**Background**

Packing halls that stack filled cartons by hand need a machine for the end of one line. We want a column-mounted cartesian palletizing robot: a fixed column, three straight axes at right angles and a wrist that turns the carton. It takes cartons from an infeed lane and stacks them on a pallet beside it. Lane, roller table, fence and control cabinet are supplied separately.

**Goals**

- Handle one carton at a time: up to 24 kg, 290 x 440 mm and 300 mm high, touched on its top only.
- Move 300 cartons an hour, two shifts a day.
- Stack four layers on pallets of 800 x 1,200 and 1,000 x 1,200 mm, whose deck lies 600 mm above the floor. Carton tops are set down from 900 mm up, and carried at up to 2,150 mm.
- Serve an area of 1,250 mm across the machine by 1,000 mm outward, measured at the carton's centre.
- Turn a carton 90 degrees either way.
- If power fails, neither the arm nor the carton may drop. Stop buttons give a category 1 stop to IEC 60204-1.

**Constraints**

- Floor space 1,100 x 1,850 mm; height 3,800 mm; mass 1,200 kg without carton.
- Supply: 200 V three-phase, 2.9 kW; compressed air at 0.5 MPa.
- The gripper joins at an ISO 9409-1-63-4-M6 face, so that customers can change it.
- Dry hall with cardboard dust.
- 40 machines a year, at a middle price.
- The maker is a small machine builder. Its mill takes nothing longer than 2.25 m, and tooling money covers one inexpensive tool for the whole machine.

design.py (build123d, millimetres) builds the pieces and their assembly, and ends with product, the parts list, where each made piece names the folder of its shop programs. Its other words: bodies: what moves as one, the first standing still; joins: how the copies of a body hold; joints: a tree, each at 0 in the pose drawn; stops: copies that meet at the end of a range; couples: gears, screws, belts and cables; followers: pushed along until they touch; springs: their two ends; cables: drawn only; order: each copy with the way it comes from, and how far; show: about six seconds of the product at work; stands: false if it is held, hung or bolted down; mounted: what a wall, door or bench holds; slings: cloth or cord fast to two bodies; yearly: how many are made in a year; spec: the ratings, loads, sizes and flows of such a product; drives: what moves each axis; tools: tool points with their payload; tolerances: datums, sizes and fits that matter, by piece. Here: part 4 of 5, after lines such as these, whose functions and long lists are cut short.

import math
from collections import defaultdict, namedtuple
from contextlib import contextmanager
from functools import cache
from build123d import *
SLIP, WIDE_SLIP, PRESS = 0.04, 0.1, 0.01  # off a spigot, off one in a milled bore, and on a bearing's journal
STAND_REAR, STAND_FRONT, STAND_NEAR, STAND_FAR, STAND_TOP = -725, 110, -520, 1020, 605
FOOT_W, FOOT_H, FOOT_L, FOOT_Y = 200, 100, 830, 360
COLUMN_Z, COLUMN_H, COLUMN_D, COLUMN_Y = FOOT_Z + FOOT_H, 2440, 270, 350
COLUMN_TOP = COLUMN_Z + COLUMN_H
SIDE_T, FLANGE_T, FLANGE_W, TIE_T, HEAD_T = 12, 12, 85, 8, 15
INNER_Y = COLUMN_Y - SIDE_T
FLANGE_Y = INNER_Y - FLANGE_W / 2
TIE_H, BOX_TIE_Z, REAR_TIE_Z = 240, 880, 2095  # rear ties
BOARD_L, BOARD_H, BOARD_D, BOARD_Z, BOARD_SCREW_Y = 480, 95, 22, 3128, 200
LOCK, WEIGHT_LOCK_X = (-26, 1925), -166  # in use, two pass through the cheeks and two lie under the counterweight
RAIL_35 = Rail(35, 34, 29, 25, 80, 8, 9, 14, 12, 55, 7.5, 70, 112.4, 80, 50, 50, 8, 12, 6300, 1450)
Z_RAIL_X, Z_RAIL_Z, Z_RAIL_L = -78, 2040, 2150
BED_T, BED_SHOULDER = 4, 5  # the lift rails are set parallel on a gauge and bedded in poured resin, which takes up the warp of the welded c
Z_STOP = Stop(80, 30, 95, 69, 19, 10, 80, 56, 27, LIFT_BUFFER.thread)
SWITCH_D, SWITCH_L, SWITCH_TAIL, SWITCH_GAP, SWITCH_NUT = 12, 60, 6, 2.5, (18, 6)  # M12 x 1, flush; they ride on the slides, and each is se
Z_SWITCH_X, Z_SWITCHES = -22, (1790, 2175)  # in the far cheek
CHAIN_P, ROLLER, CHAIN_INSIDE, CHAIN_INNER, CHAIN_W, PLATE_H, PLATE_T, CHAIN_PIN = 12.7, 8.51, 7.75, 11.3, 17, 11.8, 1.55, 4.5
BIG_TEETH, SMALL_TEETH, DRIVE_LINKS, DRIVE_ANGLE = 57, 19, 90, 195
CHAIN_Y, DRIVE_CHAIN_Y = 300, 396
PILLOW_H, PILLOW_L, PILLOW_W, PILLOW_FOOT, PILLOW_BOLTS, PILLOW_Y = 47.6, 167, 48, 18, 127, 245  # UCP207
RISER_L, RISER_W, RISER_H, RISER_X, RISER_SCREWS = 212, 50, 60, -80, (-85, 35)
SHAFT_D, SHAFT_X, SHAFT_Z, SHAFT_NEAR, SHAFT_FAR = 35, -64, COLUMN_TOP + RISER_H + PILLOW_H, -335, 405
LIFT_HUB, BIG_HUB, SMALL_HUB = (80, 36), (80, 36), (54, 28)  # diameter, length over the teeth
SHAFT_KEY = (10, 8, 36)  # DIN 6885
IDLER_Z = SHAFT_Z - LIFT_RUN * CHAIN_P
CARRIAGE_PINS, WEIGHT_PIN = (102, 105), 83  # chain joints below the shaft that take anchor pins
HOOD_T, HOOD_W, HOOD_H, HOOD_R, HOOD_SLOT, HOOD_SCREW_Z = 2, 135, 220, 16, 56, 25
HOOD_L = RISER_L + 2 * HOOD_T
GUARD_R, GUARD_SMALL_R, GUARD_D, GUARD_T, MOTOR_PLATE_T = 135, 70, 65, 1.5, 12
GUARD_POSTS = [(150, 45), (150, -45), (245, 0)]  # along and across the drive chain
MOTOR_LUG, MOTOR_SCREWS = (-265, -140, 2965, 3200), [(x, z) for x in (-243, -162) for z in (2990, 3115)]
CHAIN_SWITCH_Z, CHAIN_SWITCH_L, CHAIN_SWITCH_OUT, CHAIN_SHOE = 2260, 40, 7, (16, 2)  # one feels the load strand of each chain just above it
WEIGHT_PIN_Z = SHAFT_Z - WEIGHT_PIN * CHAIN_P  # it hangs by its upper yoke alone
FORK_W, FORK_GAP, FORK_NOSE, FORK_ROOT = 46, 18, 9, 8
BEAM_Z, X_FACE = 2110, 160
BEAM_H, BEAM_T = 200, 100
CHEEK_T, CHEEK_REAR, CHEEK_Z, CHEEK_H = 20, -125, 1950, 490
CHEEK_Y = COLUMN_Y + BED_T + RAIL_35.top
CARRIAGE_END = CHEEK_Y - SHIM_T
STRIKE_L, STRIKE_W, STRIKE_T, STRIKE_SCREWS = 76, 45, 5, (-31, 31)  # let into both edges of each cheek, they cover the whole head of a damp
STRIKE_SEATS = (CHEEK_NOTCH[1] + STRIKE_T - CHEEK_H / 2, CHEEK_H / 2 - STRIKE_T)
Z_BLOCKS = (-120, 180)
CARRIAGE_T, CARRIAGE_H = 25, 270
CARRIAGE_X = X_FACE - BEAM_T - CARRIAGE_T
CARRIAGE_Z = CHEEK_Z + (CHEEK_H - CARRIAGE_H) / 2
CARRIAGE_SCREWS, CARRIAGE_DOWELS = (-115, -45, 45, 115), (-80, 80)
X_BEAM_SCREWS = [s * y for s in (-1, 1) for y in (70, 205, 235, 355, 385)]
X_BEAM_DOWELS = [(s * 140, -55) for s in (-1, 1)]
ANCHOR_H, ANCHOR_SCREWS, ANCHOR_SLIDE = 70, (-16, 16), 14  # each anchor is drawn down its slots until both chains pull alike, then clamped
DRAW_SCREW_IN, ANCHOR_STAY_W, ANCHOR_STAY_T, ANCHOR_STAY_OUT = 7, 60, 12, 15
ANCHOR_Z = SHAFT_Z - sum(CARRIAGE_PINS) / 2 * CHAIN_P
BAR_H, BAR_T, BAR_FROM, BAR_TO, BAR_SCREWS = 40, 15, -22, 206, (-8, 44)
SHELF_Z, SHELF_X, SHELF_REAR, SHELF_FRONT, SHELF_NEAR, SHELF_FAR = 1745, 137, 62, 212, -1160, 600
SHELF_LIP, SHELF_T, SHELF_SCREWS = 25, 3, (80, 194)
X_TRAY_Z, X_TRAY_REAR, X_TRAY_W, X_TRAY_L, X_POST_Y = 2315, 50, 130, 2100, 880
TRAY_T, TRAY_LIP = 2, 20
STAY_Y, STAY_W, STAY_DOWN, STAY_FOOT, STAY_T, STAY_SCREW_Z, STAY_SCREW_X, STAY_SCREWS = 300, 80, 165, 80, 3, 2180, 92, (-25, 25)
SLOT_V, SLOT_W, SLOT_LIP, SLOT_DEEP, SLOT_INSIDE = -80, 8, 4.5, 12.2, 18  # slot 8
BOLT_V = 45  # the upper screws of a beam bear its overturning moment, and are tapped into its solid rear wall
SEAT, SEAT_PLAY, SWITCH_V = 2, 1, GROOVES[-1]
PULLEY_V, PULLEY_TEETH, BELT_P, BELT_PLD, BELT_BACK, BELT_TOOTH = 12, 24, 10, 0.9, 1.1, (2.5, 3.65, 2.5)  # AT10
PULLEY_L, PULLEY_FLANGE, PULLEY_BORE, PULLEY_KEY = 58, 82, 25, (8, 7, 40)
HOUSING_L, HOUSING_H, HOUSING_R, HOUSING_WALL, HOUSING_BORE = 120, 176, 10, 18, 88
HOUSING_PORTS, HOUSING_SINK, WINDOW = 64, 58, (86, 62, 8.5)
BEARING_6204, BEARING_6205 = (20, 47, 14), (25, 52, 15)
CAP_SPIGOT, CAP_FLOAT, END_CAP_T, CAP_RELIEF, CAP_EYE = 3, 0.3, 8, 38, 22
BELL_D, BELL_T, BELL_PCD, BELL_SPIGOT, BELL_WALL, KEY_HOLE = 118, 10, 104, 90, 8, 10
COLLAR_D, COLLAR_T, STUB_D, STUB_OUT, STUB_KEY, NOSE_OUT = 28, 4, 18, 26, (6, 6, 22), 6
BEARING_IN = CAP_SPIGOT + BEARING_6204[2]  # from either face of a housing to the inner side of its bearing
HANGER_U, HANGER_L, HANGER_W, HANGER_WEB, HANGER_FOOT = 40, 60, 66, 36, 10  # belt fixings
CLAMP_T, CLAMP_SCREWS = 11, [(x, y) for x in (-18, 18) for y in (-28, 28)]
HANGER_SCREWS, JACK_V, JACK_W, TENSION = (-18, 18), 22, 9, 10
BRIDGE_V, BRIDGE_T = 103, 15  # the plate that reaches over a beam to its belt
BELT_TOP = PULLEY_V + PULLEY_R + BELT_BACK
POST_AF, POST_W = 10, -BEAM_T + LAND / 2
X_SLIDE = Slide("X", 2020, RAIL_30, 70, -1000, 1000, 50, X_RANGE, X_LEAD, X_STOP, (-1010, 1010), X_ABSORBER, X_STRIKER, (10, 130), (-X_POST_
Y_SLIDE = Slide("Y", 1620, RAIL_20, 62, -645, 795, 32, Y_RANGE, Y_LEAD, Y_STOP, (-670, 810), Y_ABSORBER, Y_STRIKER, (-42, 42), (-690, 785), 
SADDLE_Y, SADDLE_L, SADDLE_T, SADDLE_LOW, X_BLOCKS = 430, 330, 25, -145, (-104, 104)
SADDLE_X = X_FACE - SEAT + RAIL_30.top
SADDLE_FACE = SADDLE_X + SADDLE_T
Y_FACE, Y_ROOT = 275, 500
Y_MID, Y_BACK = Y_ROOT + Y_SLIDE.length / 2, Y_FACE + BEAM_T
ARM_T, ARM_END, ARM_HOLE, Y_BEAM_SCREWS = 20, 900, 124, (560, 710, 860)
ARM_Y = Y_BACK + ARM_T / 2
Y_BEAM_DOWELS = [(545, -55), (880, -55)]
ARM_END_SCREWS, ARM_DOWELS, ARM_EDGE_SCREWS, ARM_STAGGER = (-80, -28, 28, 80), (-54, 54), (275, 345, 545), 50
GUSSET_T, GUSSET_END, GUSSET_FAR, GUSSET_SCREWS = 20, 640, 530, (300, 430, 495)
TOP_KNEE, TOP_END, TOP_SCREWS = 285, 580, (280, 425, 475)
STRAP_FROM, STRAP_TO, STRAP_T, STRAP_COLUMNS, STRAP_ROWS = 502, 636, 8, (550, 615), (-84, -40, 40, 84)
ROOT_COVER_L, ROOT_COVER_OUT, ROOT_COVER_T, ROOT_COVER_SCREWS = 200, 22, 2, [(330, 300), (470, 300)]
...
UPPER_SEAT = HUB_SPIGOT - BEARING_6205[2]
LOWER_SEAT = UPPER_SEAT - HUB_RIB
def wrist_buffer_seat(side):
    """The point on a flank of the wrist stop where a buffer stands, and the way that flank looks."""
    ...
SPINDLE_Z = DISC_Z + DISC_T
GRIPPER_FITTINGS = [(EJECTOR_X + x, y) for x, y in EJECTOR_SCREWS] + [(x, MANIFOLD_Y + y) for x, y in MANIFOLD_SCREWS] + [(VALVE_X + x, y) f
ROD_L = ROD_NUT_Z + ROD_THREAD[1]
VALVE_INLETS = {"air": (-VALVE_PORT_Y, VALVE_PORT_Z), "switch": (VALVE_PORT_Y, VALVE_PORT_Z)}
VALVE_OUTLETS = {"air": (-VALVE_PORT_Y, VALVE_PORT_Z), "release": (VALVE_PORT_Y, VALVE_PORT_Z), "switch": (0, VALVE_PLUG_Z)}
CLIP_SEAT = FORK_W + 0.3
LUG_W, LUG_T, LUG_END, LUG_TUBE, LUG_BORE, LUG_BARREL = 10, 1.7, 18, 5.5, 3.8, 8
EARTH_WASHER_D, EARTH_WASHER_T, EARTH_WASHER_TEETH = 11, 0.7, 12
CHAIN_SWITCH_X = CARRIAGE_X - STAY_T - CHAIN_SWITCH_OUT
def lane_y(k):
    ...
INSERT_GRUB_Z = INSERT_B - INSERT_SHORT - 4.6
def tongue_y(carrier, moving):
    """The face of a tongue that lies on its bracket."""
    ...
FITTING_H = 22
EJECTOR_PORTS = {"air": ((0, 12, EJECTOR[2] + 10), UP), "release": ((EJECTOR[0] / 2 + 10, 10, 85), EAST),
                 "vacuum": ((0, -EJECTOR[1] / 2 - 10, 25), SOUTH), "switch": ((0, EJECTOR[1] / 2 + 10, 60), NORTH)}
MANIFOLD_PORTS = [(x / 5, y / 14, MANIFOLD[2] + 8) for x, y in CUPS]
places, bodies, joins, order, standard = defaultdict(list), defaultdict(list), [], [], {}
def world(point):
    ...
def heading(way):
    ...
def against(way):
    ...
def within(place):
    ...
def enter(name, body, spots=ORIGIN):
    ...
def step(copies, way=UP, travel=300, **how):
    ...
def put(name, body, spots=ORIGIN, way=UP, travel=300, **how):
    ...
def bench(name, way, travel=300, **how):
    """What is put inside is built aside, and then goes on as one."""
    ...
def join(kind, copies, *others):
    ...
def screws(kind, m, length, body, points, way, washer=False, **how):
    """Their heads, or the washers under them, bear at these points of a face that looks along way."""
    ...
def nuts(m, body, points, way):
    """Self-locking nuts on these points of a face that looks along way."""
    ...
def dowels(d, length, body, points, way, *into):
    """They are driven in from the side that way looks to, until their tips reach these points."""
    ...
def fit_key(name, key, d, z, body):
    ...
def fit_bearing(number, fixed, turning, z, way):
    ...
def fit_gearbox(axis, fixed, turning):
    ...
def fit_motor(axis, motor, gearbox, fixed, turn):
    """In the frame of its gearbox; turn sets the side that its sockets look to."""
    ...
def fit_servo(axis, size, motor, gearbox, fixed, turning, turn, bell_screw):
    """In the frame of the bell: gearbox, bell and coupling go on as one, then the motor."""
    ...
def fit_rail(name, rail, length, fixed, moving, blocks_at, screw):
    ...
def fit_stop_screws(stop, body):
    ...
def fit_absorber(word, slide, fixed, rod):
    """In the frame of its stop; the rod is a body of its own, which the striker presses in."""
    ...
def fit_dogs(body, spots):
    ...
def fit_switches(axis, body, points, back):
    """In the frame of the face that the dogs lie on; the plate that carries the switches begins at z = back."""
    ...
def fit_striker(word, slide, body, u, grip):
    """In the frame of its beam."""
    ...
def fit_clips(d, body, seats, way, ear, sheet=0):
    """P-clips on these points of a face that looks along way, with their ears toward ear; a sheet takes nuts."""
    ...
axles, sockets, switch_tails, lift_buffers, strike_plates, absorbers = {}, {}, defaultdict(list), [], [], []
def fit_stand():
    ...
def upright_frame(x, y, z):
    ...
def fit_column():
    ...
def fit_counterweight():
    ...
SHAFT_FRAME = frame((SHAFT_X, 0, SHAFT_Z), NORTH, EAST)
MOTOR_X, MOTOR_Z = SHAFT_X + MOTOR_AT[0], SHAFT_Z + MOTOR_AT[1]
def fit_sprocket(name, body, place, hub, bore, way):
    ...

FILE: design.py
def fit_head():
    with bench("head", UP, 200):
        put("Head plate", "frame", [(0, 0, COLUMN_TOP - HEAD_T)])
        put("Riser", "frame", [(RISER_X, s * PILLOW_Y, COLUMN_TOP) for s in SIDES], UP, 50)
        screws("Cap screw", 12, 35, "frame", [(RISER_X + x, s * PILLOW_Y, COLUMN_TOP - HEAD_T) for x in RISER_SCREWS for s in SIDES], DOWN)
    screws("Cap screw", 6, 25, "frame", at_z(COLUMN_TOP, HEAD_SCREWS), UP)
    pillows = [frame((SHAFT_X, s * PILLOW_Y, SHAFT_Z), (0, -s, 0), (s, 0, 0)) for s in SIDES]
    step(enter("Pillow block", "frame", pillows) + enter("Insert outer ring", "frame", pillows) + enter("Insert inner ring", "cross shaft", pillows), UP, 100)
    screws("Bolt", 12, 40, "frame", [(SHAFT_X + end * PILLOW_BOLTS / 2, s * PILLOW_Y, SHAFT_Z - PILLOW_H + PILLOW_FOOT) for s in SIDES for end in SIDES], UP, washer=True)
    put("Cross shaft", "cross shaft", [SHAFT_FRAME], NORTH, 800)
    for pillow in pillows:
        with within(pillow):
            screws("Set screw", 8, 6, "cross shaft", [((SHAFT_D - PRESS) / 2 + 6, 0, INSERT_GRUB_Z)], EAST)
    for s, key_y in zip(SIDES, SHAFT_KEYS_Y):
        with within(SHAFT_FRAME):
            fit_key("Shaft key", SHAFT_KEY, SHAFT_D, key_y, "cross shaft")
        fit_sprocket("Lift sprocket", "cross shaft", frame((SHAFT_X, s * CHAIN_Y, SHAFT_Z), (0, s, 0), EAST), LIFT_HUB, SHAFT_D, UP)
    with within(frame((0, 0, BOARD_Z), EAST, NORTH)):
        put("Head board", "frame", travel=50)
        screws("Button screw", 5, 10, "frame", [(s * BOARD_SCREW_Y, 0, HOOD_T) for s in SIDES], UP)


IDLER_BODIES = ("near idler", "far idler")


def fit_idlers():
    for s, body in zip(SIDES, IDLER_BODIES):
        axle_frame = frame((SHAFT_X, s * INNER_Y, IDLER_Z), (0, -s, 0), EAST)
        with bench(body, UP, path=[[-30, 0, 0], [0, -s * 150, 0], [300, 0, 0]]), within(axle_frame):
            axle = put("Idler axle", "frame")
            with bench(f"{body} wheel", UP, 60):
                wheel = put("Idler sprocket", body, [(0, 0, INNER_Y - CHAIN_Y)])
                inner, outer = fit_bearing(6205, body, "frame", IDLER_SEAT, DOWN)
            join("press", inner, *axle)
            join("press", outer, *wheel)
            put("Circlip", "frame", [(0, 0, IDLER_SEAT + BEARING_6205[2])], UP, 20)
        screws("Cap screw", 8, 25, "frame", [(SHAFT_X + x, s * COLUMN_Y, IDLER_Z + z) for x, z in AXLE_SCREWS], (0, s, 0), washer=True)
        axles[body] = ("frame", [SHAFT_X, s * CHAIN_Y, IDLER_Z], NORTH)


def fit_chain_bracket(name, body, wall_x, y, z, screws_x):
    put(name, body, [frame((wall_x, y, z), NORTH, EAST)], NORTH, 50)
    screws("Cap screw", 6, 16, body, [(x, y + Z_BRACKET_T, z) for x in screws_x], NORTH)


def column_side(s):
    """The outer face of a side plate, with x upward."""
    return frame((0, s * COLUMN_Y, 0), (0, s, 0), UP)


def fit_lift_rails():
    for s, side in zip(SIDES, ("Near side plate-1", "Far side plate-1")):
        with within(column_side(s) * Pos(Z_RAIL_Z, s * Z_RAIL_X)):
            join("glue", put("Rail bed", "frame", in_place="poured"), side)
            with within(Pos(0, 0, BED_T)):
                fit_rail("Lift rail", RAIL_35, Z_RAIL_L, "frame", "lift", [CHEEK_Z + z - Z_RAIL_Z for z in Z_BLOCKS], 35)
        for end, z in zip(SIDES, Z_STOPS_Z):
            with within(frame((Z_RAIL_X, s * COLUMN_Y, z + end * Z_STOP.t / 2), (0, 0, -end), (-end * s, 0, 0))):
                with bench(f"lift stop {len(lift_buffers) + 1}", NORTH, 100):
                    put("Lift stop", "frame")
                    lift_buffers.extend(put("Lift buffer", "frame", [(0, Z_STOP.reach, Z_STOP.t)], UP, 30))
                fit_stop_screws(Z_STOP, "frame")
    with within(column_side(1)):
        fit_dogs("frame", [Pos(z, Z_SWITCH_X) for z in Z_DOGS])
    fit_chain_bracket("Column chain bracket", "frame", Z_FIXED_X, COLUMN_Y, Z_FIXED_Z, Z_FIXED_SCREWS)


def fit_slide(slide, word, fixed, moving, carriage_u, blocks, rail_screw, cap, drive_end, slot_nuts):
    """A beam with its rails, stops, pulleys and belt, in its own frame."""
    axis = slide.name
    put(f"{word} beam", fixed)
    put("Slot nut", fixed, [frame((u, SLOT_V, SLOT_LIP - BEAM_T), DOWN, EAST) for u in slot_nuts], EAST, slide.length)
    middle = (slide.rail_from + slide.rail_to) / 2
    for s in SIDES:
        with within(Pos(middle, s * slide.rail_v, -SEAT)):
            fit_rail(f"{word} rail", slide.rail, slide.rail_to - slide.rail_from, fixed, moving, [carriage_u + u - middle for u in blocks], rail_screw)
    for end, u in zip(SIDES, slide.stops):
        with within(frame((u, 0, 0), (-end, 0, 0), (0, -end, 0))):
            fit_absorber(word, slide, fixed, f"{axis} absorber {1 + (end > 0)}")
    fit_dogs(fixed, [Pos(u, SWITCH_V) for u in slide_dogs(slide)])
    ends = {end: Pos(end * (slide.length + HOUSING_L) / 2, PULLEY_V) * Rot(0, 0, 90 + 90 * end) for end in SIDES}
    rear = frame((0, 0, -BEAM_T), DOWN, EAST)
    for end in (drive_end, -drive_end):
        driven = end == drive_end
        body = f"{axis} pulley" if driven else f"{axis} idler"
        with within(ends[end]):
            put(f"{word} housing", fixed, way=WEST, travel=50)
            screws("Cap screw", 6, 80, fixed, [(HOUSING_SINK - HOUSING_L / 2, v, w) for v, w in HOUSING_SCREWS], WEST)
            put(cap, fixed, travel=20)
            screws("Cap screw", 6, 16, fixed, at_z(END_CAP_T, slide.cap_screws), UP)
            with bench(body, DOWN, 130):
                shaft = put("Drive shaft" if driven else "Idler shaft", body)
                fit_key("Pulley key", PULLEY_KEY, PULLEY_BORE, -BEAM_T / 2, body)
                put(f"{word} pulley", body, [(0, 0, -BEAM_T / 2)], UP, 100)
                put("Circlip", body, [(0, 0, PULLEY_BACK + PULLEY_L)], UP, 40)
                for z, way in ((-BEARING_IN, UP), (CAP_SPIGOT - BEAM_T, DOWN)):
                    join("press", fit_bearing(6204, fixed, body, z, way)[0], *shaft)
                if driven:
                    fit_key("Stub key", STUB_KEY, STUB_D, STUB_END + STUB_KEY_IN, body)
            axles[body] = (fixed, world((0, 0, -BEAM_T / 2)), heading(UP))
    hangers = [frame((carriage_u + end * HANGER_U, BELT_TOP, -BEAM_T / 2), NORTH, (-end, 0, 0)) for end in SIDES]
    put("Belt clamp", moving, [hanger * Pos(0, 0, -BELT_BACK - BELT_PLD) for hanger in hangers], NORTH, 80)
    put(f"{word} belt", fixed, [ends[-1] * Pos(0, 0, -BEAM_T / 2)], in_place="wound")
    for end in SIDES:
        with within(ends[end] * rear):
            put("Bearing flange", fixed, travel=60)
            if end != drive_end:
                screws("Cap screw", 6, 20, fixed, at_z(BELL_T, BELL_SCREWS), UP)
    for hanger in hangers:
        with within(hanger):
            put("Belt hanger", moving, travel=70)
            screws("Cap screw", 5, 20, moving, at_z(HANGER_FOOT, CLAMP_SCREWS), UP)
    with within(hangers[0]):
        screws("Cap screw", 6, 100, moving, [(-HANGER_L / 2, JACK_W, JACK_V)], WEST)
    return ends[drive_end] * rear * Pos(0, 0, BELL_T)


def fit_hanger_screws(body, carriage_u):
    screws("Cap screw", 6, 25, body, [(carriage_u + s * HANGER_U + u, BRIDGE_V + BRIDGE_T, -BEAM_T / 2) for s in SIDES for u in HANGER_SCREWS], NORTH, washer=True)


X_BEAM = frame((X_FACE, 0, BEAM_Z), EAST, NORTH)
Y_BEAM = frame((Y_MID, Y_FACE, BEAM_Z), SOUTH, EAST)
Y_BEAM_SCREWS_U = [x - Y_MID for x in Y_BEAM_SCREWS]


def fit_chain_hangers():
    """Behind the carriage plate, for each chain: its anchor with the draw screw, and the tray's stay with the chain switch."""
    foot = CARRIAGE_Z - CARRIAGE_H / 2 - ANCHOR_STAY_T
    lanes = [s * CHAIN_Y for s in SIDES]
    put("Chain anchor", "lift", [frame((CARRIAGE_X, y, ANCHOR_Z), WEST, UP) for y in lanes], WEST, 50)
    screws("Cap screw", 8, 40, "lift", [(CARRIAGE_X + CARRIAGE_T, y + side, ANCHOR_Z) for y in lanes for side in ANCHOR_SCREWS], EAST, washer=True)
    put("Anchor stay", "lift", [(CARRIAGE_X, y, foot) for y in lanes], DOWN, 30)
    screws("Cap screw", 8, 30, "lift", [(CARRIAGE_X + CARRIAGE_T / 2, y + side, foot) for y in lanes for side in ANCHOR_SCREWS], DOWN)
    screws("Cap screw", 8, 45, "lift", [(CARRIAGE_X - DRAW_SCREW_IN, y, foot) for y in lanes], DOWN)
    put("Tray stay", "lift", [frame((CARRIAGE_X, s * STAY_Y, X_TRAY_Z), DOWN, EAST) for s in SIDES], WEST, 150)
    screws("Button screw", 5, 16, "lift", [(CARRIAGE_X - STAY_T, s * STAY_Y + y, STAY_SCREW_Z) for s in SIDES for y in STAY_SCREWS], WEST)
    for y in lanes:
        with within(frame((CHAIN_SWITCH_X, y, CHAIN_SWITCH_Z), WEST, UP)):
            with bench(f"chain switch {len(places['Chain switch']) + 1}", UP, CHAIN_SWITCH_L + 20):
                step(enter("Chain switch", "lift") + enter("Chain switch plunger", "lift"))
                put("Switch nut", "lift", [(0, 0, -CHAIN_SWITCH_OUT)], DOWN, CHAIN_SWITCH_L + 10)
            put("Switch nut", "lift", [frame((0, 0, -CHAIN_SWITCH_OUT - STAY_T), DOWN, EAST)], DOWN, CHAIN_SWITCH_L + 10)
            switch_tails["chain"].append(world((0, 0, -CHAIN_SWITCH_L - SWITCH_TAIL)))


def fit_travel():
    cheeks = []
    for s in SIDES:
        with bench("far cheek" if s > 0 else "near cheek", (0, s, 0), 100):
            cheeks += put("Cheek", "lift", [upright_frame(0, s * (CHEEK_Y + CHEEK_T / 2) + CHEEK_T / 2, CHEEK_Z)])
            join("press", put("Lock sleeve", "lift", [frame((LOCK[0], s * CHEEK_Y, LOCK[1]), (0, s, 0))], (0, -s, 0), 30), cheeks[-1])
            for end, seat in zip(SIDES, STRIKE_SEATS):
                with within(frame((Z_RAIL_X, s * (CHEEK_Y + CHEEK_T / 2), CHEEK_Z + seat), (0, 0, end), EAST)):
                    strike_plates.extend(put("Strike plate", "lift", travel=20))
                    screws("Button screw", 5, 16, "lift", [(x, 0, STRIKE_T) for x in STRIKE_SCREWS], UP)
            if s > 0:
                with within(column_side(s)):
                    fit_switches("Z", "lift", [(z, Z_SWITCH_X) for z in Z_SWITCHES], CHEEK_Y - COLUMN_Y)
        screws("Cap screw", 8, 30, "lift", [(x, s * (CHEEK_Y + CHEEK_T), CHEEK_Z + z) for x, z in Z_BLOCK_HOLES], (0, s, 0))
    with bench("travel beam", EAST, 300):
        with within(X_BEAM):
            bell_frame = fit_slide(X_SLIDE, "Travel", "lift", "saddle", SADDLE_Y, X_BLOCKS, 25, "Diamond cap", 1, X_BEAM_SCREWS)
            with within(bell_frame):
                fit_servo("X", "Large", X_MOTOR, X_GEARBOX, "lift", "X pulley", 180, 30)
        carriage = put("Carriage plate", "lift", [frame((CARRIAGE_X, 0, CARRIAGE_Z), EAST, NORTH)], WEST, 50)
        screws("Cap screw", 10, 40, "lift", [(CARRIAGE_X, y, BEAM_Z + BOLT_V) for y in X_BEAM_SCREWS], WEST)
        screws("Cap screw", 8, 35, "lift", [(CARRIAGE_X, y, BEAM_Z + SLOT_V) for y in X_BEAM_SCREWS], WEST)
        dowels(8, 36, "lift", [(CARRIAGE_X + 36, y, BEAM_Z + v) for y, v in X_BEAM_DOWELS], WEST, *carriage)
        fit_chain_hangers()
        fit_clips(LEAD_D, "lift", [(LEAD_X, y, CARRIAGE_Z + CARRIAGE_H / 2) for y in LEAD_CLIPS], UP, WEST)
        fit_clips(PAIR_D, "lift", [(X_FACE - BEAM_T, y, BEAM_Z + PAIR_V) for y in PAIR_CLIPS], WEST, DOWN)
    plate_x = CARRIAGE_X + CARRIAGE_T / 2
    put("Cheek shim", "lift", [frame((plate_x, s * CARRIAGE_END, CARRIAGE_Z), (0, s, 0), EAST) for s in SIDES], UP, CARRIAGE_H + 30)
    for s, cheek in zip(SIDES, cheeks):
        screws("Cap screw", 10, 40, "lift", [(plate_x, s * (CHEEK_Y + CHEEK_T), CARRIAGE_Z + z) for z in CARRIAGE_SCREWS], (0, s, 0))
        dowels(8, 36, "lift", [(plate_x, s * (CHEEK_Y - 16), CARRIAGE_Z + z) for z in CARRIAGE_DOWELS], (0, s, 0), cheek, *carriage)


def fit_lift_chains():
    """Until now carriage and counterweight rest on the four service lock screws, which are drawn parked."""
    put("Lift chain", "frame", [frame((SHAFT_X, s * CHAIN_Y, SHAFT_Z), SOUTH, DOWN) for s in SIDES], in_place="wound")
    for s in SIDES:
        for end, pitches in zip((1, -1), CARRIAGE_PINS):
            place = frame((FRONT_RUN_X, s * (CHAIN_Y - FORK_W / 2), SHAFT_Z - pitches * CHAIN_P), (0, s, 0), (0, 0, -end))
            put("Anchor pin", "lift", [place], path=[[0, -s * 100, 0], [0, 0, end * 500]])
            put("E-clip", "lift", [place * Pos(0, 0, CLIP_SEAT)], (0, 0, end), 15)
        place = frame((REAR_RUN_X, s * (CHAIN_Y + FORK_W / 2), WEIGHT_PIN_Z), (0, -s, 0), WEST)  # its clip looks inward, where it can be seen and reached
        put("Anchor pin", "counterweight", [place], (0, s, 0), 150)
        put("E-clip", "counterweight", [place * Pos(0, 0, CLIP_SEAT)], EAST, 15)


def fit_lift_drive():
    for s in SIDES:
        with bench("far hood" if s > 0 else "near hood", UP, 250):
            hood = put("Hood", "frame", [frame((RISER_X, s * HOOD_Y, COLUMN_TOP + HOOD_H), DOWN, (-s, 0, 0))])
            for side in SIDES:
                name = "Hood side" if s == side == -1 else "Hood shaft side"
                y = s * HOOD_Y + side * (HOOD_W - HOOD_T) / 2 + HOOD_T / 2
                join("weld", put(name, "frame", [upright_frame(RISER_X, y, COLUMN_TOP)], (0, side, 0), 20), *hood)
        for end in SIDES:
            screws("Button screw", 5, 10, "frame", [(RISER_X + end * HOOD_L / 2, s * PILLOW_Y, COLUMN_TOP + HOOD_SCREW_Z)], (end, 0, 0))
    outer = COLUMN_Y + MOTOR_PLATE_T
    put("Motor plate", "frame", [upright_frame(SHAFT_X, outer, SHAFT_Z)], NORTH, 150)
    screws("Cap screw", 10, 25, "frame", [(x, outer, z) for x, z in MOTOR_SCREWS], NORTH, washer=True)
    with within(frame((MOTOR_X, COLUMN_Y, MOTOR_Z), NORTH, EAST)):
        fit_gearbox("Z", "frame", "Z pinion")
        screws("Cap screw", Z_GEARBOX.screw, 25, "frame", at_z(MOTOR_PLATE_T, bolt_circle(Z_GEARBOX.pcd, 45)), UP)
        fit_motor("Z", Z_MOTOR, Z_GEARBOX, "frame", 0)
    with within(SHAFT_FRAME):
        fit_key("Shaft key", SHAFT_KEY, SHAFT_D, SHAFT_KEYS_Y[-1], "cross shaft")
    fit_sprocket("Big sprocket", "cross shaft", upright_frame(SHAFT_X, DRIVE_CHAIN_Y, SHAFT_Z), BIG_HUB, SHAFT_D, DOWN)
    fit_sprocket("Small sprocket", "Z pinion", upright_frame(MOTOR_X, DRIVE_CHAIN_Y, MOTOR_Z), SMALL_HUB, Z_GEARBOX.shaft, DOWN)
    axles["cross shaft"], axles["Z pinion"] = ("frame", [SHAFT_X, 0, SHAFT_Z], NORTH), ("frame", [MOTOR_X, DRIVE_CHAIN_Y, MOTOR_Z], NORTH)
    with within(upright_frame(SHAFT_X, outer, SHAFT_Z) * Rot(0, 0, DRIVE_ANGLE)):
        put("Drive chain", "frame", [(0, 0, outer - DRIVE_CHAIN_Y)], in_place="wound")
        put(f"Standoff {GUARD_D}", "frame", [frame(post, DOWN) for post in at_z(0, GUARD_POSTS)], DOWN, 20)
        with bench("chain guard", DOWN, 100):
            face = put("Guard face", "frame", [(0, 0, -GUARD_D - GUARD_T)])
            join("weld", put("Guard rim", "frame", [(0, 0, -GUARD_D)], UP, 20), *face)
        screws("Button screw", 6, 12, "frame", at_z(-GUARD_D - GUARD_T, GUARD_POSTS), DOWN)


def fit_saddle():
    on_x = frame((SADDLE_X, SADDLE_Y, BEAM_Z), EAST, NORTH)
    with bench("saddle", EAST, 100):
        saddle = put("Saddle", "saddle", [on_x])
        arm = put("Arm plate", "saddle", [upright_frame(SADDLE_FACE, Y_BACK + ARM_T, BEAM_Z)], EAST, 50)
        screws("Cap screw", 10, 35, "saddle", [(SADDLE_X + ARM_SINK, ARM_Y, BEAM_Z + v) for v in ARM_END_SCREWS], WEST)
        dowels(6, 30, "saddle", [(SADDLE_FACE + 12, ARM_Y, BEAM_Z + v) for v in ARM_DOWELS], WEST, *saddle, *arm)
        under = BEAM_Z - BEAM_H / 2 - GUSSET_T
        put("Gusset", "saddle", [(SADDLE_FACE, SADDLE_Y, under)], DOWN, 50)
        screws("Cap screw", 8, 30, "saddle", [(SADDLE_X + GUSSET_SINK, y, BEAM_Z + GUSSET_V) for y in GUSSET_SCREWS], WEST)
        screws("Cap screw", 8, 35, "saddle", [(x + ARM_STAGGER, ARM_Y, under) for x in ARM_EDGE_SCREWS], DOWN)
        with within(X_BEAM):
            fit_striker("Travel", X_SLIDE, "saddle", SADDLE_Y, SADDLE_T - BLOCK_SINK)
    with within(on_x):
        screws("Cap screw", 8, 25, "saddle", at_z(SADDLE_T - BLOCK_SINK, X_BLOCK_HOLES), UP)
    top = BEAM_Z + BRIDGE_V + BRIDGE_T
    put("Saddle bridge", "saddle", [(SADDLE_FACE, SADDLE_Y, BEAM_Z + BRIDGE_V)], UP, 40)
    screws("Cap screw", 8, 30, "saddle", [(x, ARM_Y, top) for x in ARM_EDGE_SCREWS] + [(SADDLE_X + SADDLE_T / 2, y, top) for y in TOP_SCREWS], UP)
    with within(X_BEAM):
        fit_hanger_screws("saddle", SADDLE_Y)


def fit_reach():
    carriage_u = WRIST_X - Y_MID
    with within(Y_BEAM):
        with bench("reach beam", UP, 350):
            bell_frame = fit_slide(Y_SLIDE, "Reach", "saddle", "reach", carriage_u, Y_BLOCKS, 20, "Square cap", -1, Y_BEAM_SCREWS_U)
            with within(bell_frame):
                fit_servo("Y", "Small", Y_MOTOR, Y_GEARBOX, "saddle", "Y pulley", -90, 30)
        for v, length in ((BOLT_V, 35), (SLOT_V, 30)):
            screws("Cap screw", 8, length, "saddle", [(u, v, -BEAM_T - ARM_T) for u in Y_BEAM_SCREWS_U], DOWN)
        dowels(8, 30, "saddle", [(x - Y_MID, v, 30 - BEAM_T - ARM_T) for x, v in Y_BEAM_DOWELS], DOWN, "Arm plate-1")
    with within(upright_frame(STRAP_FROM, Y_FACE, BEAM_Z)):
        put("Root strap", "saddle", way=SOUTH, travel=250)
        screws("Cap screw", 6, 20, "saddle", at_z(STRAP_T, STRAP_SCREWS), UP)
    with bench("root cover", SOUTH, 150):
        cover = put("Root cover", "saddle", [frame((Y_ROOT, Y_FACE - ROOT_COVER_OUT, BEAM_Z - BEAM_H / 2), NORTH, WEST)])
        join("press", put("Clinch nut", "saddle", at_z(BEAM_Z - BEAM_H / 2 + ROOT_COVER_T, ROOT_COVER_SCREWS), UP, 10), *cover)
    screws("Cap screw", 4, 25, "saddle", at_z(BEAM_Z - BEAM_H / 2 - GUSSET_T, ROOT_COVER_SCREWS), DOWN)
    with bench("reach carriage", SOUTH, 100):
        put("Reach carriage", "reach", [upright_frame(WRIST_X, Y_PLATE_FACE + Y_PLATE_T, BEAM_Z)])
        put("Wrist deck", "reach", [(WRIST_X, WRIST_Y, DECK_Z)], SOUTH, 30)
        screws("Cap screw", 8, 35, "reach", [(WRIST_X + x, Y_PLATE_FACE + Y_PLATE_T, BEAM_Z + DECK_V) for x in DECK_SCREWS], NORTH)
        with within(Y_BEAM):
            fit_striker("Reach", Y_SLIDE, "reach", carriage_u, Y_PLATE_T - Y_STRIKER_SINK)
        with within(Pos(WRIST_X, WRIST_Y, DECK_Z)):
            put("Wrist stop", "reach", way=DOWN, travel=30)
            screws("Cap screw", 6, 60, "reach", [(x, DECK_BACK + Y_PLATE_T / 2, WRIST_STOP_SINK - WRIST_STOP_H) for x in WRIST_STOP_SCREWS], DOWN)
            for point, way in map(wrist_buffer_seat, SIDES):
                put("Wrist buffer", "reach", [frame(point, way)], way, 15)
    with within(upright_frame(WRIST_X, Y_PLATE_FACE, BEAM_Z)):
        screws("Cap screw", 5, 20, "reach", at_z(-Y_BLOCK_SINK, Y_BLOCK_HOLES), UP)
        put("Hose bracket", "reach", [(0, HOSE_Z - BEAM_Z, 0)], UP, 30)
        screws("Button screw", 5, 12, "reach", at_z(HOSE_T, HOSE_SCREWS_UV), UP)
    with within(Pos(WRIST_X + HOSE_X, Y_PLATE_FACE - HOSE_OUT, HOSE_Z)):
        put("Hose fitting", "reach", [Rot(0, 0, HOSE_ANGLE)], DOWN, 30)
        put("Hose fitting nut", "reach", [(0, 0, HOSE_T)], UP, 20)
    with within(Pos(WRIST_X, Y_FACE, BEAM_Z + BRIDGE_V)):
        put("Reach bridge", "reach", travel=30)
        screws("Cap screw", 6, 25, "reach", at_z(BRIDGE_T, Y_BRIDGE_HOLES), UP)
        put("Raceway cover", "reach", [(RACE_X, 0, BRIDGE_T)], UP, 10)
        screws("Button screw", 4, 10, "reach", [(RACE_X + x, y, BRIDGE_T + RACE_COVER_T) for x, y in RACE_SCREWS], UP)
    with within(Y_BEAM):
        fit_hanger_screws("reach", carriage_u)


def fit_wrist():
    with within(Pos(WRIST_X, WRIST_Y, DECK_Z)):
        with bench("wrist hub", DOWN, 100):
            put("Wrist hub", "reach")
            lower, _ = fit_bearing(7205, "reach", "wrist", LOWER_SEAT - BEARING_6205[2], DOWN)
            seal = put("Lip seal", "reach", [(0, 0, -HUB_H)], DOWN, 20)
            spindle = put("Spindle", "wrist", [(0, 0, SPINDLE_Z - DECK_Z)], DOWN, 130)
            put("Bearing spacer", "wrist", [(0, 0, LOWER_SEAT)], UP, 90)
            upper, _ = fit_bearing(7205, "reach", "wrist", UPPER_SEAT, UP)
            join("press", lower + upper, *spindle)
            join("press", seal, "Wrist hub-1")
            put("Lock nut", "wrist", [(0, 0, HUB_SPIGOT)], UP, 60)
            fit_key("Stub key", STUB_KEY, STUB_D, DECK_T + STUB_OUT - STUB_KEY_IN, "wrist")
        screws("Cap screw", 6, 30, "reach", at_z(DECK_T - HUB_SINK, HUB_SCREWS), UP, path=[[0, 0, 45], [0, -200, 0]])
        with within(Pos(0, 0, DECK_T)):
            fit_servo("W", "Small", W_MOTOR, W_GEARBOX, "reach", "wrist", 90, 25)
        put("Wrist cover", "reach", [frame((0, -COVER_NOSE, 0), NORTH, WEST)], SOUTH, 150)
        put("Grommet", "reach", [frame((GROMMET_X, -COVER_NOSE, GROMMET_Z - DECK_Z), NORTH)], SOUTH, 20)
        for s in SIDES:
            screws("Button screw", 4, 10, "reach", [(s * (DECK_L / 2 + WRIST_COVER_T), y, DECK_T / 2) for y in DECK_COVER_SCREWS], (s, 0, 0))
    with within(Pos(WRIST_X, WRIST_Y, 0)):
        with bench("stem", DOWN, 60):
            tube_copy = put("Stem tube", "wrist", [(0, 0, DISC_Z - STEM_L)])
            disc = put("Stem disc", "wrist", [(0, 0, DISC_Z)], UP, 20)
            join("weld", disc + put("Tool flange", "wrist", [(0, 0, GRIPPER_TOP)], DOWN, 20), *tube_copy)
            join("press", put("Stop pin", "wrist", [(0, -STOP_PIN_R, DISC_Z)], UP, 70), *disc)
            dowels(6, 20, "wrist", [(*SPINDLE_DOWEL, DISC_Z)], UP, *disc)
        for point in at_z(DISC_Z, SPINDLE_SCREWS):
            screws("Cap screw", 8, 20, "wrist", [point], DOWN)


CUP_BODIES = [f"cup {k}" for k in range(1, len(CUPS) + 1)]


def fit_gripper():
    with within(Pos(WRIST_X, WRIST_Y, 0)):
        with bench("gripper", DOWN, 200):
            plate_copy = put("Gripper plate", "wrist", [(0, 0, GRIPPER_Z)])
            dowels(TOOL_DOWEL, 16, "wrist", [(*TOOL_DOWEL_AT, GRIPPER_TOP - 8)], UP, *plate_copy)
            join("press", put("Tool pilot", "wrist", [(0, 0, GRIPPER_TOP)], UP, 20), *plate_copy)
            join("press", put("Bush", "wrist", at_z(GRIPPER_Z, CUPS), DOWN, 30), *plate_copy)
            put("Cup spring", "wrist", at_z(SPRING_Z, CUPS), DOWN, 20)
            for body, (x, y) in zip(CUP_BODIES, CUPS):
                put("Cup stem", body, [(x, y, ROD_Z)], DOWN, 100)
                put("Stem nut", body, [(x, y, GRIPPER_TOP)], UP, 20)
                put("Tube fitting", body, [(x, y, ROD_Z + ROD_L)], UP, 10)
                step(enter("Cup fitting", body, [(x, y, ROD_Z)]) + enter("Cup", body, [(x, y, ROD_Z)]), DOWN, 20)
            for name, x, y in (("Ejector", EJECTOR_X, 0), ("Manifold", 0, MANIFOLD_Y), ("Valve", VALVE_X, 0)):
                put(name, "wrist", [(x, y, GRIPPER_TOP)], UP, 50)
            screws("Cap screw", 4, 20, "wrist", at_z(GRIPPER_Z, GRIPPER_FITTINGS), DOWN)
            put("Valve box", "wrist", [(VALVE_X, 0, GRIPPER_Z)], UP, 80)
            for s in SIDES:
                screws("Button screw", 4, 10, "wrist", [(VALVE_X + x, s * VALVE_BOX[1] / 2, GRIPPER_Z + GRIPPER_T / 2) for x in VALVE_BOX_SCREWS], (0, s, 0))
            put("Hose stay", "wrist", [frame((GRIPPER_WING[1], 0, HOSE_END_Z), DOWN, EAST)], EAST, 30)
            screws("Button screw", 5, 12, "wrist", [(GRIPPER_WING[1] + HOSE_STAY_T, y, GRIPPER_Z + GRIPPER_T / 2) for y in HOSE_STAY_SCREWS], EAST)
            with within(frame((HOSE_END_X, 0, HOSE_END_Z), DOWN, polar(1, HOSE_ANGLE))):
                put("Hose fitting", "wrist", way=DOWN, travel=30)
                put("Hose fitting nut", "wrist", [(0, 0, HOSE_STAY_T)], UP, 20)
        screws("Cap screw", 6, 20, "wrist", at_z(GRIPPER_Z, TOOL_SCREWS), DOWN)

Z_CARRIER_FRAME, X_CARRIER_FRAME, Y_CARRIER_FRAME = frame(Z_CARRIER_AT, NORTH, UP), frame(X_CARRIER_AT, EAST, NORTH), frame(Y_CARRIER_AT, NORTH, WEST)
BOX_X = -COLUMN_D - BOX_POST - BOX_T
EARTH_FRAME = frame((-COLUMN_D - EARTH_WASHER_T, EARTH_AT[0], BOX_TIE_Z + EARTH_AT[1]), WEST, NORTH)
BOX_EARTH_FRAME = frame((BOX_X + BOX_T + EARTH_WASHER_T, EARTH_AT[0], BOX_TIE_Z + EARTH_AT[1]), EAST, UP)
AIR_UNIT_FRAME = frame((-COLUMN_D, -FLANGE_Y, AIR_UNIT_Z), WEST, SOUTH)


def fit_carrier(name, carrier, place, fixed, moving, sheets):
    """sheets: how thick the fixed and the moving bracket are, or 0 for one that is tapped."""
    with within(place):
        put(name, fixed, in_place="wound")
        for is_moving, body, t in zip((False, True), (fixed, moving), sheets):
            up = 1 if not is_moving or carrier.inner_tongue else -1
            y, points = tongue_y(carrier, is_moving), tongue_holes(carrier, is_moving)
            screws("Button screw", 5, 12, body, [(x, y + up * CARRIER_WALL, z) for x, z in points], (0, up, 0))
            if t:
                nuts(5, body, [(x, y - up * t, z) for x, z in points], (0, -up, 0))


def fit_earth(screw):
    """The paint is masked under the washer, whose teeth bite into the steel and lock the joint."""
    put("Earth washer", "frame", [(0, 0, -EARTH_WASHER_T)], UP, 10)
    put("Earth terminal", "frame", travel=10)
    screws("Button screw", 6, screw, "frame", [(0, 0, LUG_T)], UP)


def fit_cable_ways():
    for s in SIDES:
        put("Shelf bar", "lift", [(0, s * BAR_Y, BAR_Z)], (0, s, 0), 50)
        screws("Cap screw", 6, 30, "lift", [(x, s * (BAR_Y + BAR_T / 2), BAR_Z) for x in BAR_SCREWS], (0, s, 0))
    put("Travel shelf", "lift", [(SHELF_X, 0, SHELF_Z)], EAST, 200)
    screws("Button screw", 5, 12, "lift", [(x, s * BAR_Y, SHELF_Z + SHELF_T) for x in SHELF_SCREWS for s in SIDES], UP)
    put("Tow bracket", "saddle", [(SADDLE_FACE, TOW_Y, TOW_Z)], EAST, 30)
    screws("Button screw", 5, 12, "saddle", [(SADDLE_FACE + TOW_T, TOW_Y + y, BEAM_Z + TOW_SCREW_V) for y in TOW_SCREWS], EAST)
    fit_carrier("Travel cable chain", X_CARRIER, X_CARRIER_FRAME, "lift", "saddle", (SHELF_T, TOW_T))
    fit_chain_bracket("Cheek chain bracket", "lift", Z_MOVING_X, CHEEK_Y + CHEEK_T, Z_MOVING_Z, Z_MOVING_SCREWS)
    fit_carrier("Lift cable chain", Z_CARRIER, Z_CARRIER_FRAME, "frame", "lift", (Z_BRACKET_T, Z_BRACKET_T))
    put("Reach shelf", "saddle", [(Y_SHELF_FROM, Y_BACK, Y_SHELF_Z)], NORTH, 100)
    with within(Y_BEAM):
        screws("Cap screw", 8, 16, "saddle", [(x - Y_MID, BOLT_V, -BEAM_T - SHELF_T) for x in Y_SHELF_SCREWS], DOWN, washer=True)
    fit_carrier("Reach cable chain", Y_CARRIER, Y_CARRIER_FRAME, "saddle", "reach", (SHELF_T, 0))
    fit_clips(CONDUIT_D, "lift", [(CHEEK_CONDUIT_X, CHEEK_Y + CHEEK_T, z) for z in CHEEK_CLIPS], NORTH, WEST)
    fit_clips(CONDUIT_D, "lift", [(SHELF_X, SHELF_CLIP_Y, SHELF_Z + SHELF_T)], UP, EAST, SHELF_T)
    fit_clips(CONDUIT_D, "saddle", [(*GUSSET_CLIP, BEAM_Z + GUSSET_V - GUSSET_T / 2)], DOWN, SOUTH)
    fit_clips(CONDUIT_D, "saddle", at_z(BEAM_Z + REACH_CONDUIT_V, [(ARM_CLIP_X, Y_BACK + ARM_T), *[(x, Y_BACK) for x in REACH_CLIPS]]), NORTH, UP)
    top = BEAM_Z + BEAM_H // 2
    for name, body, slide, beam_frame, origin in (("Travel tray", "lift", X_SLIDE, X_BEAM, (X_TRAY_REAR, 0, X_TRAY_Z)), ("Reach tray", "saddle", Y_SLIDE, Y_BEAM, (Y_MID, Y_FACE, Y_TRAY_Z))):
        posts = [tuple((beam_frame * Pos(u, 0, POST_W)).position)[:2] for u in slide.posts]
        put(f"Standoff {origin[2] - top}", body, at_z(top, posts), UP, 20)
        put(name, body, [origin], UP, 30)
        screws("Button screw", 6, 12, body, at_z(origin[2] + TRAY_T, posts), UP)
    stays = [(STAY_SCREW_X, s * STAY_Y) for s in SIDES]
    screws("Button screw", 5, 12, "lift", at_z(X_TRAY_Z + TRAY_T, stays), UP)
    nuts(5, "lift", at_z(X_TRAY_Z - STAY_T, stays), DOWN)
    for z in (BOX_TIE_Z + BOX_COMB_Z, REAR_TIE_Z):
        with within(frame((-COLUMN_D, COMB_Y, z), WEST, NORTH)):
            put("Cable comb", "frame", travel=30)
            screws("Button screw", 5, 12, "frame", [(y, 0, COMB_EAR[1]) for y in COMB_SCREWS], UP)
    with within(EARTH_FRAME):
        fit_earth(10)
    put(f"Standoff {BOX_POST}", "frame", [frame((-COLUMN_D, y, BOX_TIE_Z + z), WEST) for y, z in BOX_POSTS], WEST, 20)
    with within(frame((BOX_X, 0, BOX_TIE_Z), EAST, NORTH)):
        join("glue", put("Box gasket", "frame", [(0, 0, BOX_POST + BOX_T - GASKET_T)], DOWN, 130), "Box tie-1")
        with bench("connector box", DOWN, 130):
            put("Connector box", "frame")
            with within(frame((ENTRY_Y, BOX_H / 2, BOX_POST + BOX_T - RISER_OUT), NORTH, EAST)):
                put("Cable entry", "frame", travel=20)
                screws("Cap screw", 4, 12, "frame", at_z(ENTRY[2], ENTRY_SCREWS), UP)
                nuts(4, "frame", at_z(-BOX_T, ENTRY_SCREWS), DOWN)
            put("Connector", "frame", [frame((x, 0, 0), DOWN, EAST) for x in SOCKET_Y], DOWN, 30)
            points = [(x + a, b) for x in SOCKET_Y for a, b in SOCKET_SCREWS]
            screws("Cap screw", 4, 12, "frame", at_z(-4, points), DOWN)
            nuts(4, "frame", at_z(BOX_T, points), UP)
            with within(frame((*EARTH_AT, BOX_T + EARTH_WASHER_T), UP, NORTH)):
                fit_earth(16)
            nuts(6, "frame", at_z(0, [EARTH_AT]), DOWN)
        screws("Button screw", 6, 12, "frame", at_z(0, BOX_POSTS), DOWN)
    with within(frame((-COLUMN_D - DUCT_POST - BOX_T, 0, DUCT_Z), EAST, NORTH)):
        put(f"Standoff {DUCT_POST}", "frame", [frame(post, DOWN) for post in at_z(DUCT_POST + BOX_T, DUCT_POSTS)], DOWN, 20)
        with bench("cable duct", DOWN, 60):
            duct = put("Cable duct", "frame")
            join("glue", put("Edge trim", "frame", in_place="opened"), *duct)
        screws("Button screw", 6, 12, "frame", at_z(0, DUCT_POSTS), DOWN)
    with within(AIR_UNIT_FRAME):
        put("Air unit", "frame", travel=50)
        screws("Cap screw", 6, 12, "frame", at_z(3, AIR_UNIT_SCREWS), UP)


fit_stand()
fit_column()
fit_counterweight()
fit_lift_rails()
fit_head()
fit_idlers()
fit_travel()
fit_lift_chains()
fit_lift_drive()
fit_saddle()
fit_reach()
fit_wrist()
fit_gripper()
fit_cable_ways()
put("Carton", "wrist", [(WRIST_X, WRIST_Y, CUP_Z)], DOWN, 100)


# ================================================================ cables and air tubes, their ways
RISER_RUN_X = -COLUMN_D - RISER_OUT
cables = []


def cable(d, corners, finish="black rubber"):
    """Straight runs between (body, point) corners, joined by bends; a corner with a third entry keeps that heading."""
    points = [Vector(corner[1]) for corner in corners]
    through = []
    for k, (body, _, *fixed) in enumerate(corners):
        here = points[k]
        runs = [q - p for p, q in zip(points[max(k - 1, 0):k + 1], points[max(k, 1):k + 2])]
        if fixed or len(runs) == 1:
            ends = [(here, Vector(fixed[0]) if fixed else runs[0].normalized())]
        else:
            r = min(4 * d, *[0.49 * run.length for run in runs])
            ends = [(here + run.normalized() * s * r, run.normalized()) for s, run in zip(SIDES, runs)]
        through += [[body, [round(c, 1) for c in point], [round(c, 3) for c in way]] for point, way in ends]
    cables.append({"d": d, "finish": finish, "through": through})


def on(body, *points):
    return [(body, point) for point in points]


def through_carrier(carrier, place, fixed, moving, lane):
    r = carrier.r - carrier.h / 2
    stations = [(fixed, carrier.fixed, -r, WEST), (fixed, 0, -r, WEST), (fixed, -r, 0, NORTH), (moving, 0, r, EAST), (moving, carrier.moving, r, EAST)]
    with within(place):
        return [(body, world((x, y, lane)), heading(way)) for body, x, y, way in stations]


def from_connector(y, z):
    return on("frame", (BOX_X + 12, math.copysign(SOCKET_Y[1], y), z), (RISER_RUN_X, y, z))


def to_lift(k, start=None):
    """Up the back of the column and through the hanging chain, in one of its lanes."""
    o = lane_y(k) - SOCKET_Y[1]
    x, y, r = *Z_CARRIER_AT[:2], Z_CARRIER.r - Z_CARRIER.h / 2
    top = Z_FIXED_Z + 170 - o
    rise = (start or from_connector(lane_y(k), BOX_TIE_Z + o / 2)) + on("frame", (RISER_RUN_X, lane_y(k), top), (RISER_RUN_X, DUCT_Y[1] + 80, top), (x - r, COLUMN_Y, top), (x - r, y + o, top))
    return rise + through_carrier(Z_CARRIER, Z_CARRIER_FRAME, "frame", "lift", o), (x + r, y + o)


def lift_conduit():
    """From the lift's cable chain, down the far cheek and round on to the shelf."""
    x, y, cheek = Z_CARRIER_AT[0] + Z_CARRIER.r - Z_CARRIER.h / 2, Z_CARRIER_AT[1], CHEEK_Y + CHEEK_T + clip_out(CONDUIT_D)
    shelf, r = SHELF_Z + SHELF_T + clip_out(CONDUIT_D), (CHEEK_CONDUIT_X - x) / 2
    stations = [((x, y, Z_MOVING_Z + 70), UP), ((x + r, y - 10, Z_MOVING_Z + 70 + r), EAST), ((CHEEK_CONDUIT_X, cheek, CHEEK_CLIPS[0] + P_CLIP_W), DOWN),
                ((CHEEK_CONDUIT_X, cheek, CHEEK_CLIPS[1] - P_CLIP_W), DOWN), ((CHEEK_CONDUIT_X - 30, SHELF_FAR - 40, shelf + 15), NORTH), ((SHELF_REAR, SHELF_FAR + 90, shelf), EAST),
                ((SHELF_X, SHELF_CLIP_Y + P_CLIP_W, shelf), SOUTH), ((SHELF_X, SHELF_CLIP_Y - P_CLIP_W, shelf), SOUTH)]
    return [("lift", *station) for station in stations]


def saddle_conduit():
    """From the travel's cable chain, under the gusset and along the back of the reach beam."""
    high, out = TOW_Z - X_CARRIER.h / 2, clip_out(CONDUIT_D)
    (x, y), under, z = GUSSET_CLIP, BEAM_Z + GUSSET_V - GUSSET_T / 2 - out, BEAM_Z + REACH_CONDUIT_V
    points = [(SADDLE_FACE, TOW_Y + 150, high), (x - P_CLIP_W, y, under), (x + 130, y, under), (ARM_CLIP_X - P_CLIP_W, Y_BACK + ARM_T + out, z), (ARM_END, Y_BACK + ARM_T + out, z),
              (REACH_CLIPS[0] - P_CLIP_W, Y_BACK + out, z), (REACH_CLIPS[1] + P_CLIP_W, Y_BACK + out, z)]
    return [("saddle", (SHELF_X, TOW_Y + 60, high), NORTH), *[("saddle", point, EAST) for point in points]]


def to_saddle(k, start=None, stations=None):
    """It leaves the saddle's conduit by a branch after so many of its stations."""
    return to_lift(k, start)[0] + lift_conduit() + through_carrier(X_CARRIER, X_CARRIER_FRAME, "lift", "saddle", (3.5 - k) * LANE) + saddle_conduit()[:stations]


def to_reach(k, start=None):
    """Through the reach's cable chain and the raceway, at whose front end it stops."""
    o = (k - 2) * LANE
    x, y, z = WRIST_X + RACE_X + o, Y_CARRIER_Y - o, BEAM_Z + BRIDGE_V + BRIDGE_T - RACE_DEEP / 2
    stations = [((WRIST_X + Y_BRIDGE_TAIL, y, Y_CARRIER_AT[2] + Y_CARRIER.r - Y_CARRIER.h / 2), WEST), ((x + y - RACE_REAR, y, z), WEST), ((x, RACE_REAR, z), SOUTH), ((x, Y_PLATE_FACE, z), SOUTH)]
    return to_saddle(k, start) + through_carrier(Y_CARRIER, Y_CARRIER_FRAME, "saddle", "reach", -o) + [("reach", *station) for station in stations], x, z


def forked_lead(way, body, branches):
    """One lead for two switches: the second branch leaves the first at its first point."""
    cable(LEAD_D, way + on(body, *branches[0]))
    cable(LEAD_D, on(body, branches[0][0], *branches[1]))


def lay_switch_leads():
    way, x, z = to_reach(4)
    behind, level = Y_PLATE_FACE - 11, BEAM_Z + SWITCH_V + 22
    ends = [[(tx + s * 22, behind, level), (tx + s * 22, ty - 22, tz), (tx, ty - 22, tz), (tx, ty, tz)] for s, (tx, ty, tz) in zip(SIDES, switch_tails["Y"])]
    forked_lead(way + on("reach", (x, behind - 14, z)), "reach", [[(x, behind, level + 20), *ends[0]], ends[1]])
    (x, near, z), far = switch_tails["X"]
    forked_lead(to_saddle(5, stations=2), "saddle", [[(x + 25, far[1], z - 80), (x + 25, far[1], z), far], [(x + 25, near, z - 40), (x + 25, near, z), (x, near, z)]])
    way, (x, y) = to_lift(8)
    (tx, ty, low), high = switch_tails["Z"]
    forked_lead(way + on("lift", (x, y, Z_MOVING_Z + 80)), "lift", [[(tx, ty + 25, Z_MOVING_Z + 80), (tx, ty + 25, high[2]), high], [(tx + 14, ty + 25, Z_MOVING_Z), (tx + 14, ty + 25, low + 40), (tx, ty + 25, low), (tx, ty, low)]])
    way, (x, y) = to_lift(9)
    top = CARRIAGE_Z + CARRIAGE_H / 2 + clip_out(LEAD_D)
    near, far = [[(LEAD_X, ty - 30, top), (LEAD_X, ty - 30, tz), (tx + 20, ty - 30, tz), (tx + 20, ty, tz), (tx, ty, tz)] for tx, ty, tz in switch_tails["chain"]]
    forked_lead(way + on("lift", (x, y, top), (LEAD_X, y, top)), "lift", [[(LEAD_X, CHAIN_Y + 30, top), *near], far])


def conduit():
    """A half circle between two swivelling elbows, 760 long; at the ends of the wrist's range it needs 650."""
    out = Vector(polar(1, HOSE_ANGLE))
    top, bottom = Vector(WRIST_X + HOSE_X, Y_PLATE_FACE - HOSE_OUT, HOSE_Z - ELBOW_DROP), Vector(WRIST_X + HOSE_END_X, WRIST_Y, HOSE_END_Z + ELBOW_DROP)
    across = bottom - top - out * (bottom - top).dot(out)
    crown = (top + bottom) / 2 + out * (ELBOW_OUT + HOSE_STRAIGHT + across.length / 2)
    return [("reach", top + out * (ELBOW_OUT - 10), out), ("reach", top + out * (ELBOW_OUT + HOSE_STRAIGHT), out), ("reach", crown, across.normalized()),
            ("wrist", bottom + out * (ELBOW_OUT + HOSE_STRAIGHT), -out), ("wrist", bottom + out * (ELBOW_OUT - 10), -out)]


def lay_cables():
    for k, (lane, z_d) in enumerate(Z_LANES):
        x, y, z = sockets["Z"][k]
        cable(z_d, from_connector(lane, BOX_TIE_Z + 15 * k) + on("frame", (RISER_RUN_X, lane, z - 150), (x, lane, z - 90), (x, y, z - 90), (x, y, z)))
        x, y, z = sockets["X"][k]
        way, (start, lane) = to_lift(10 + k)
        behind, level, turn = X_FACE - BEAM_T - clip_out(PAIR_D), BEAM_Z + PAIR_V + (k - 0.5) * SIGNAL_D, PAIR_CLIPS[1] + 45 + LANE * k
        cable(LANES[k], way + on("lift", (start, lane, level), (behind, lane, level), (behind, turn, level), (behind, turn, z + 60), (x, turn, z + 60), (x, y, z + 60), (x, y, z)))
        x, y, z = sockets["Y"][k]
        cable(LANES[k], to_saddle(6 + k, stations=4) + [("saddle", (x + 140, (y + GUSSET_CLIP[1]) / 2, z - 90), NORTH), ("saddle", (x + 25, y, z), WEST), ("saddle", (x, y, z))])
        x, y, z = sockets["W"][k]
        way, lane, high = to_reach(k)
        cable(LANES[k], way + [("reach", (lane, y + 30, (high + z) / 2), Vector(0, -2, -1).normalized()), ("reach", (x - 20, y, z), EAST), ("reach", (x, y, z))])
    supply = on("frame", (-COLUMN_D - AIR_UNIT_OUT, 38 - FLANGE_Y, AIR_UNIT_Z), (-COLUMN_D - AIR_UNIT_OUT, -100, AIR_UNIT_Z), (RISER_RUN_X, lane_y(AIR_LANE), AIR_UNIT_Z))
    valve_x, ejector_x = WRIST_X + VALVE_X, WRIST_X + EJECTOR_X
    for k, start, target, d, finish in ((2, None, "switch", SIGNAL_D, "black rubber"), (AIR_LANE, supply, "air", MAIN_TUBE_D, "black plastic")):
        way, lane, high = to_reach(k, start)
        side, z = VALVE_INLETS[target]
        y = Y_PLATE_FACE - HOSE_OUT + side
        if target == "air":
            way += [("reach", (lane + Y_PLATE_FACE - y, y, high), EAST), ("reach", (WRIST_X + HOSE_X, y, high))]
        else:  # the signal cable goes down behind the gearbox and out through the cover
            eye, behind, front = WRIST_X + GROMMET_X, Y_PLATE_FACE - 20, WRIST_Y - COVER_NOSE - 35
            way += on("reach", (lane, behind - 2, high), (WRIST_X - 16, behind - 2, high - 12), (WRIST_X - 16, behind - 2, GROMMET_Z + 35), (eye, behind - 20, GROMMET_Z), (eye, front, GROMMET_Z), (WRIST_X + HOSE_X - 30, front + 15, GROMMET_Z + 20),
                      (WRIST_X + HOSE_X, y - 55, HOSE_Z + 50), (WRIST_X + HOSE_X, y, HOSE_Z + 50))
        way += [("reach", (WRIST_X + HOSE_X, y, HOSE_Z), DOWN), *conduit(), ("wrist", (WRIST_X + HOSE_END_X, WRIST_Y + side, HOSE_END_Z), DOWN)]
        cable(d, way + [("wrist", (x, WRIST_Y + side, GRIPPER_Z + z), WEST) for x in (WRIST_X + HOSE_END_X - 36, valve_x + VALVE[0] / 2 + 10)], finish)
    for d, way in ((HOSE_D, conduit()), (CONDUIT_D, lift_conduit()), (CONDUIT_D, saddle_conduit())):
        cable(d, way, "black plastic")
    for target, d, finish, (aside, above) in (("air", MAIN_TUBE_D, "black plastic", (-50, 65)), ("release", TUBE_D, "black plastic", (48, 0)), ("switch", LEAD_D, "black rubber", (75, 0))):
        (px, py, pz), out = EJECTOR_PORTS[target]
        side, z = VALVE_OUTLETS[target]
        port = Vector(ejector_x + px, WRIST_Y + py, GRIPPER_TOP + pz)
        cable(d, [*[("wrist", (valve_x - x, WRIST_Y + side, GRIPPER_Z + z), WEST) for x in (VALVE[0] / 2 + 10, VALVE_BOX[0] / 2 + 5)],
                  ("wrist", (WRIST_X, WRIST_Y + aside, port.Z + above), WEST), ("wrist", port, against(out))], finish)
    (px, py, pz), _ = EJECTOR_PORTS["vacuum"]
    inlet = (WRIST_X - MANIFOLD[0] / 2 - 8, WRIST_Y + MANIFOLD_Y, GRIPPER_TOP + 14)
    cable(MAIN_TUBE_D, on("wrist", (ejector_x + px, WRIST_Y + py, GRIPPER_TOP + pz), (ejector_x + px, inlet[1], GRIPPER_TOP + pz), inlet), "black plastic")
    earth = (EARTH_FRAME * Pos(LUG_END, 0, LUG_TUBE / 2)).position
    cable(LEAD_D, on("frame", (BOX_X + 12, SOCKET_Y[0] + 10, earth.Z), (earth.X - 30, SOCKET_Y[0] + 25, earth.Z), (earth.X, SOCKET_Y[0] + 15, earth.Z), earth), "#8fb030 plastic")
    earth = (BOX_EARTH_FRAME * Pos(LUG_END, 0, LUG_TUBE / 2)).position
    cable(LEAD_D, on("frame", (BOX_X + 12, SOCKET_Y[0] - 10, earth.Z + 35), (BOX_X + 45, SOCKET_Y[0] - 10, earth.Z + 35), (BOX_X + 45, earth.Y, earth.Z + 35), earth + (0, 0, 35), earth), "#8fb030 plastic")
    for body, (x, y), (px, py, pz) in zip(CUP_BODIES, CUPS, MANIFOLD_PORTS):
        start, end = Vector(WRIST_X + px, WRIST_Y + MANIFOLD_Y + py, GRIPPER_TOP + pz), Vector(WRIST_X + x, WRIST_Y + y, ROD_Z + ROD_L + FITTING_H)
        crown = Vector(WRIST_X + math.copysign(55, x), WRIST_Y, end.Z + 70 + x / 10) if y > 0 else (start + end) / 2 + (0, 0, 50)
        cable(TUBE_D, [("wrist", start, UP), ("wrist", crown, Vector(end.X - start.X, end.Y - start.Y).normalized()), (body, end, DOWN)], "black plastic")
    for k, y in enumerate(SOCKET_Y):  # the two trunk cables to the cabinet
        x, drop = BOX_X - SOCKET[2] - 65, STAND_REAR - 50 - 35 * k
        cable(22, on("frame", (x, y, BOX_TIE_Z), (x - 110 - 40 * k, y, BOX_TIE_Z), (drop, -FOOT_Y - 30, COLUMN_Z + 70), (drop, -FOOT_Y - 50, 11), (drop - 300, -FOOT_Y - 50, 11)))
    x, y, drop = -COLUMN_D - AIR_UNIT_OUT, -38 - FLANGE_Y, STAND_REAR - 25
    cable(10, on("frame", (x, y, AIR_UNIT_Z), (x, y - 50, AIR_UNIT_Z), (x - 50, y - 50, AIR_UNIT_Z - 50), (x - 50, y + 30, AIR_UNIT_Z - 130), (x - 50, y + 30, COLUMN_Z + 60),
                (drop, y + 30, COLUMN_Z + 30), (drop, y + 30, 5), (drop - 325, y + 30, 5)), "black plastic")


lay_cables()
lay_switch_leads()


# ================================================================ the product
STEEL, SHEET, C45, PLATE_ALLOY, SHEET_ALLOY = "mild steel S235", "steel DC01", "steel C45", "aluminium 6061-T6", "aluminium 5052-H32"
CREAM, RED, BLUE, WHITE, BLACK = "#e3dbc0 paint", "#c8301c paint", "#3f78b8 paint", "#ecece6 paint", "black plastic"
ANODISED, BLACKENED, ZINC = "aluminium", "blackened steel", "zinc steel"
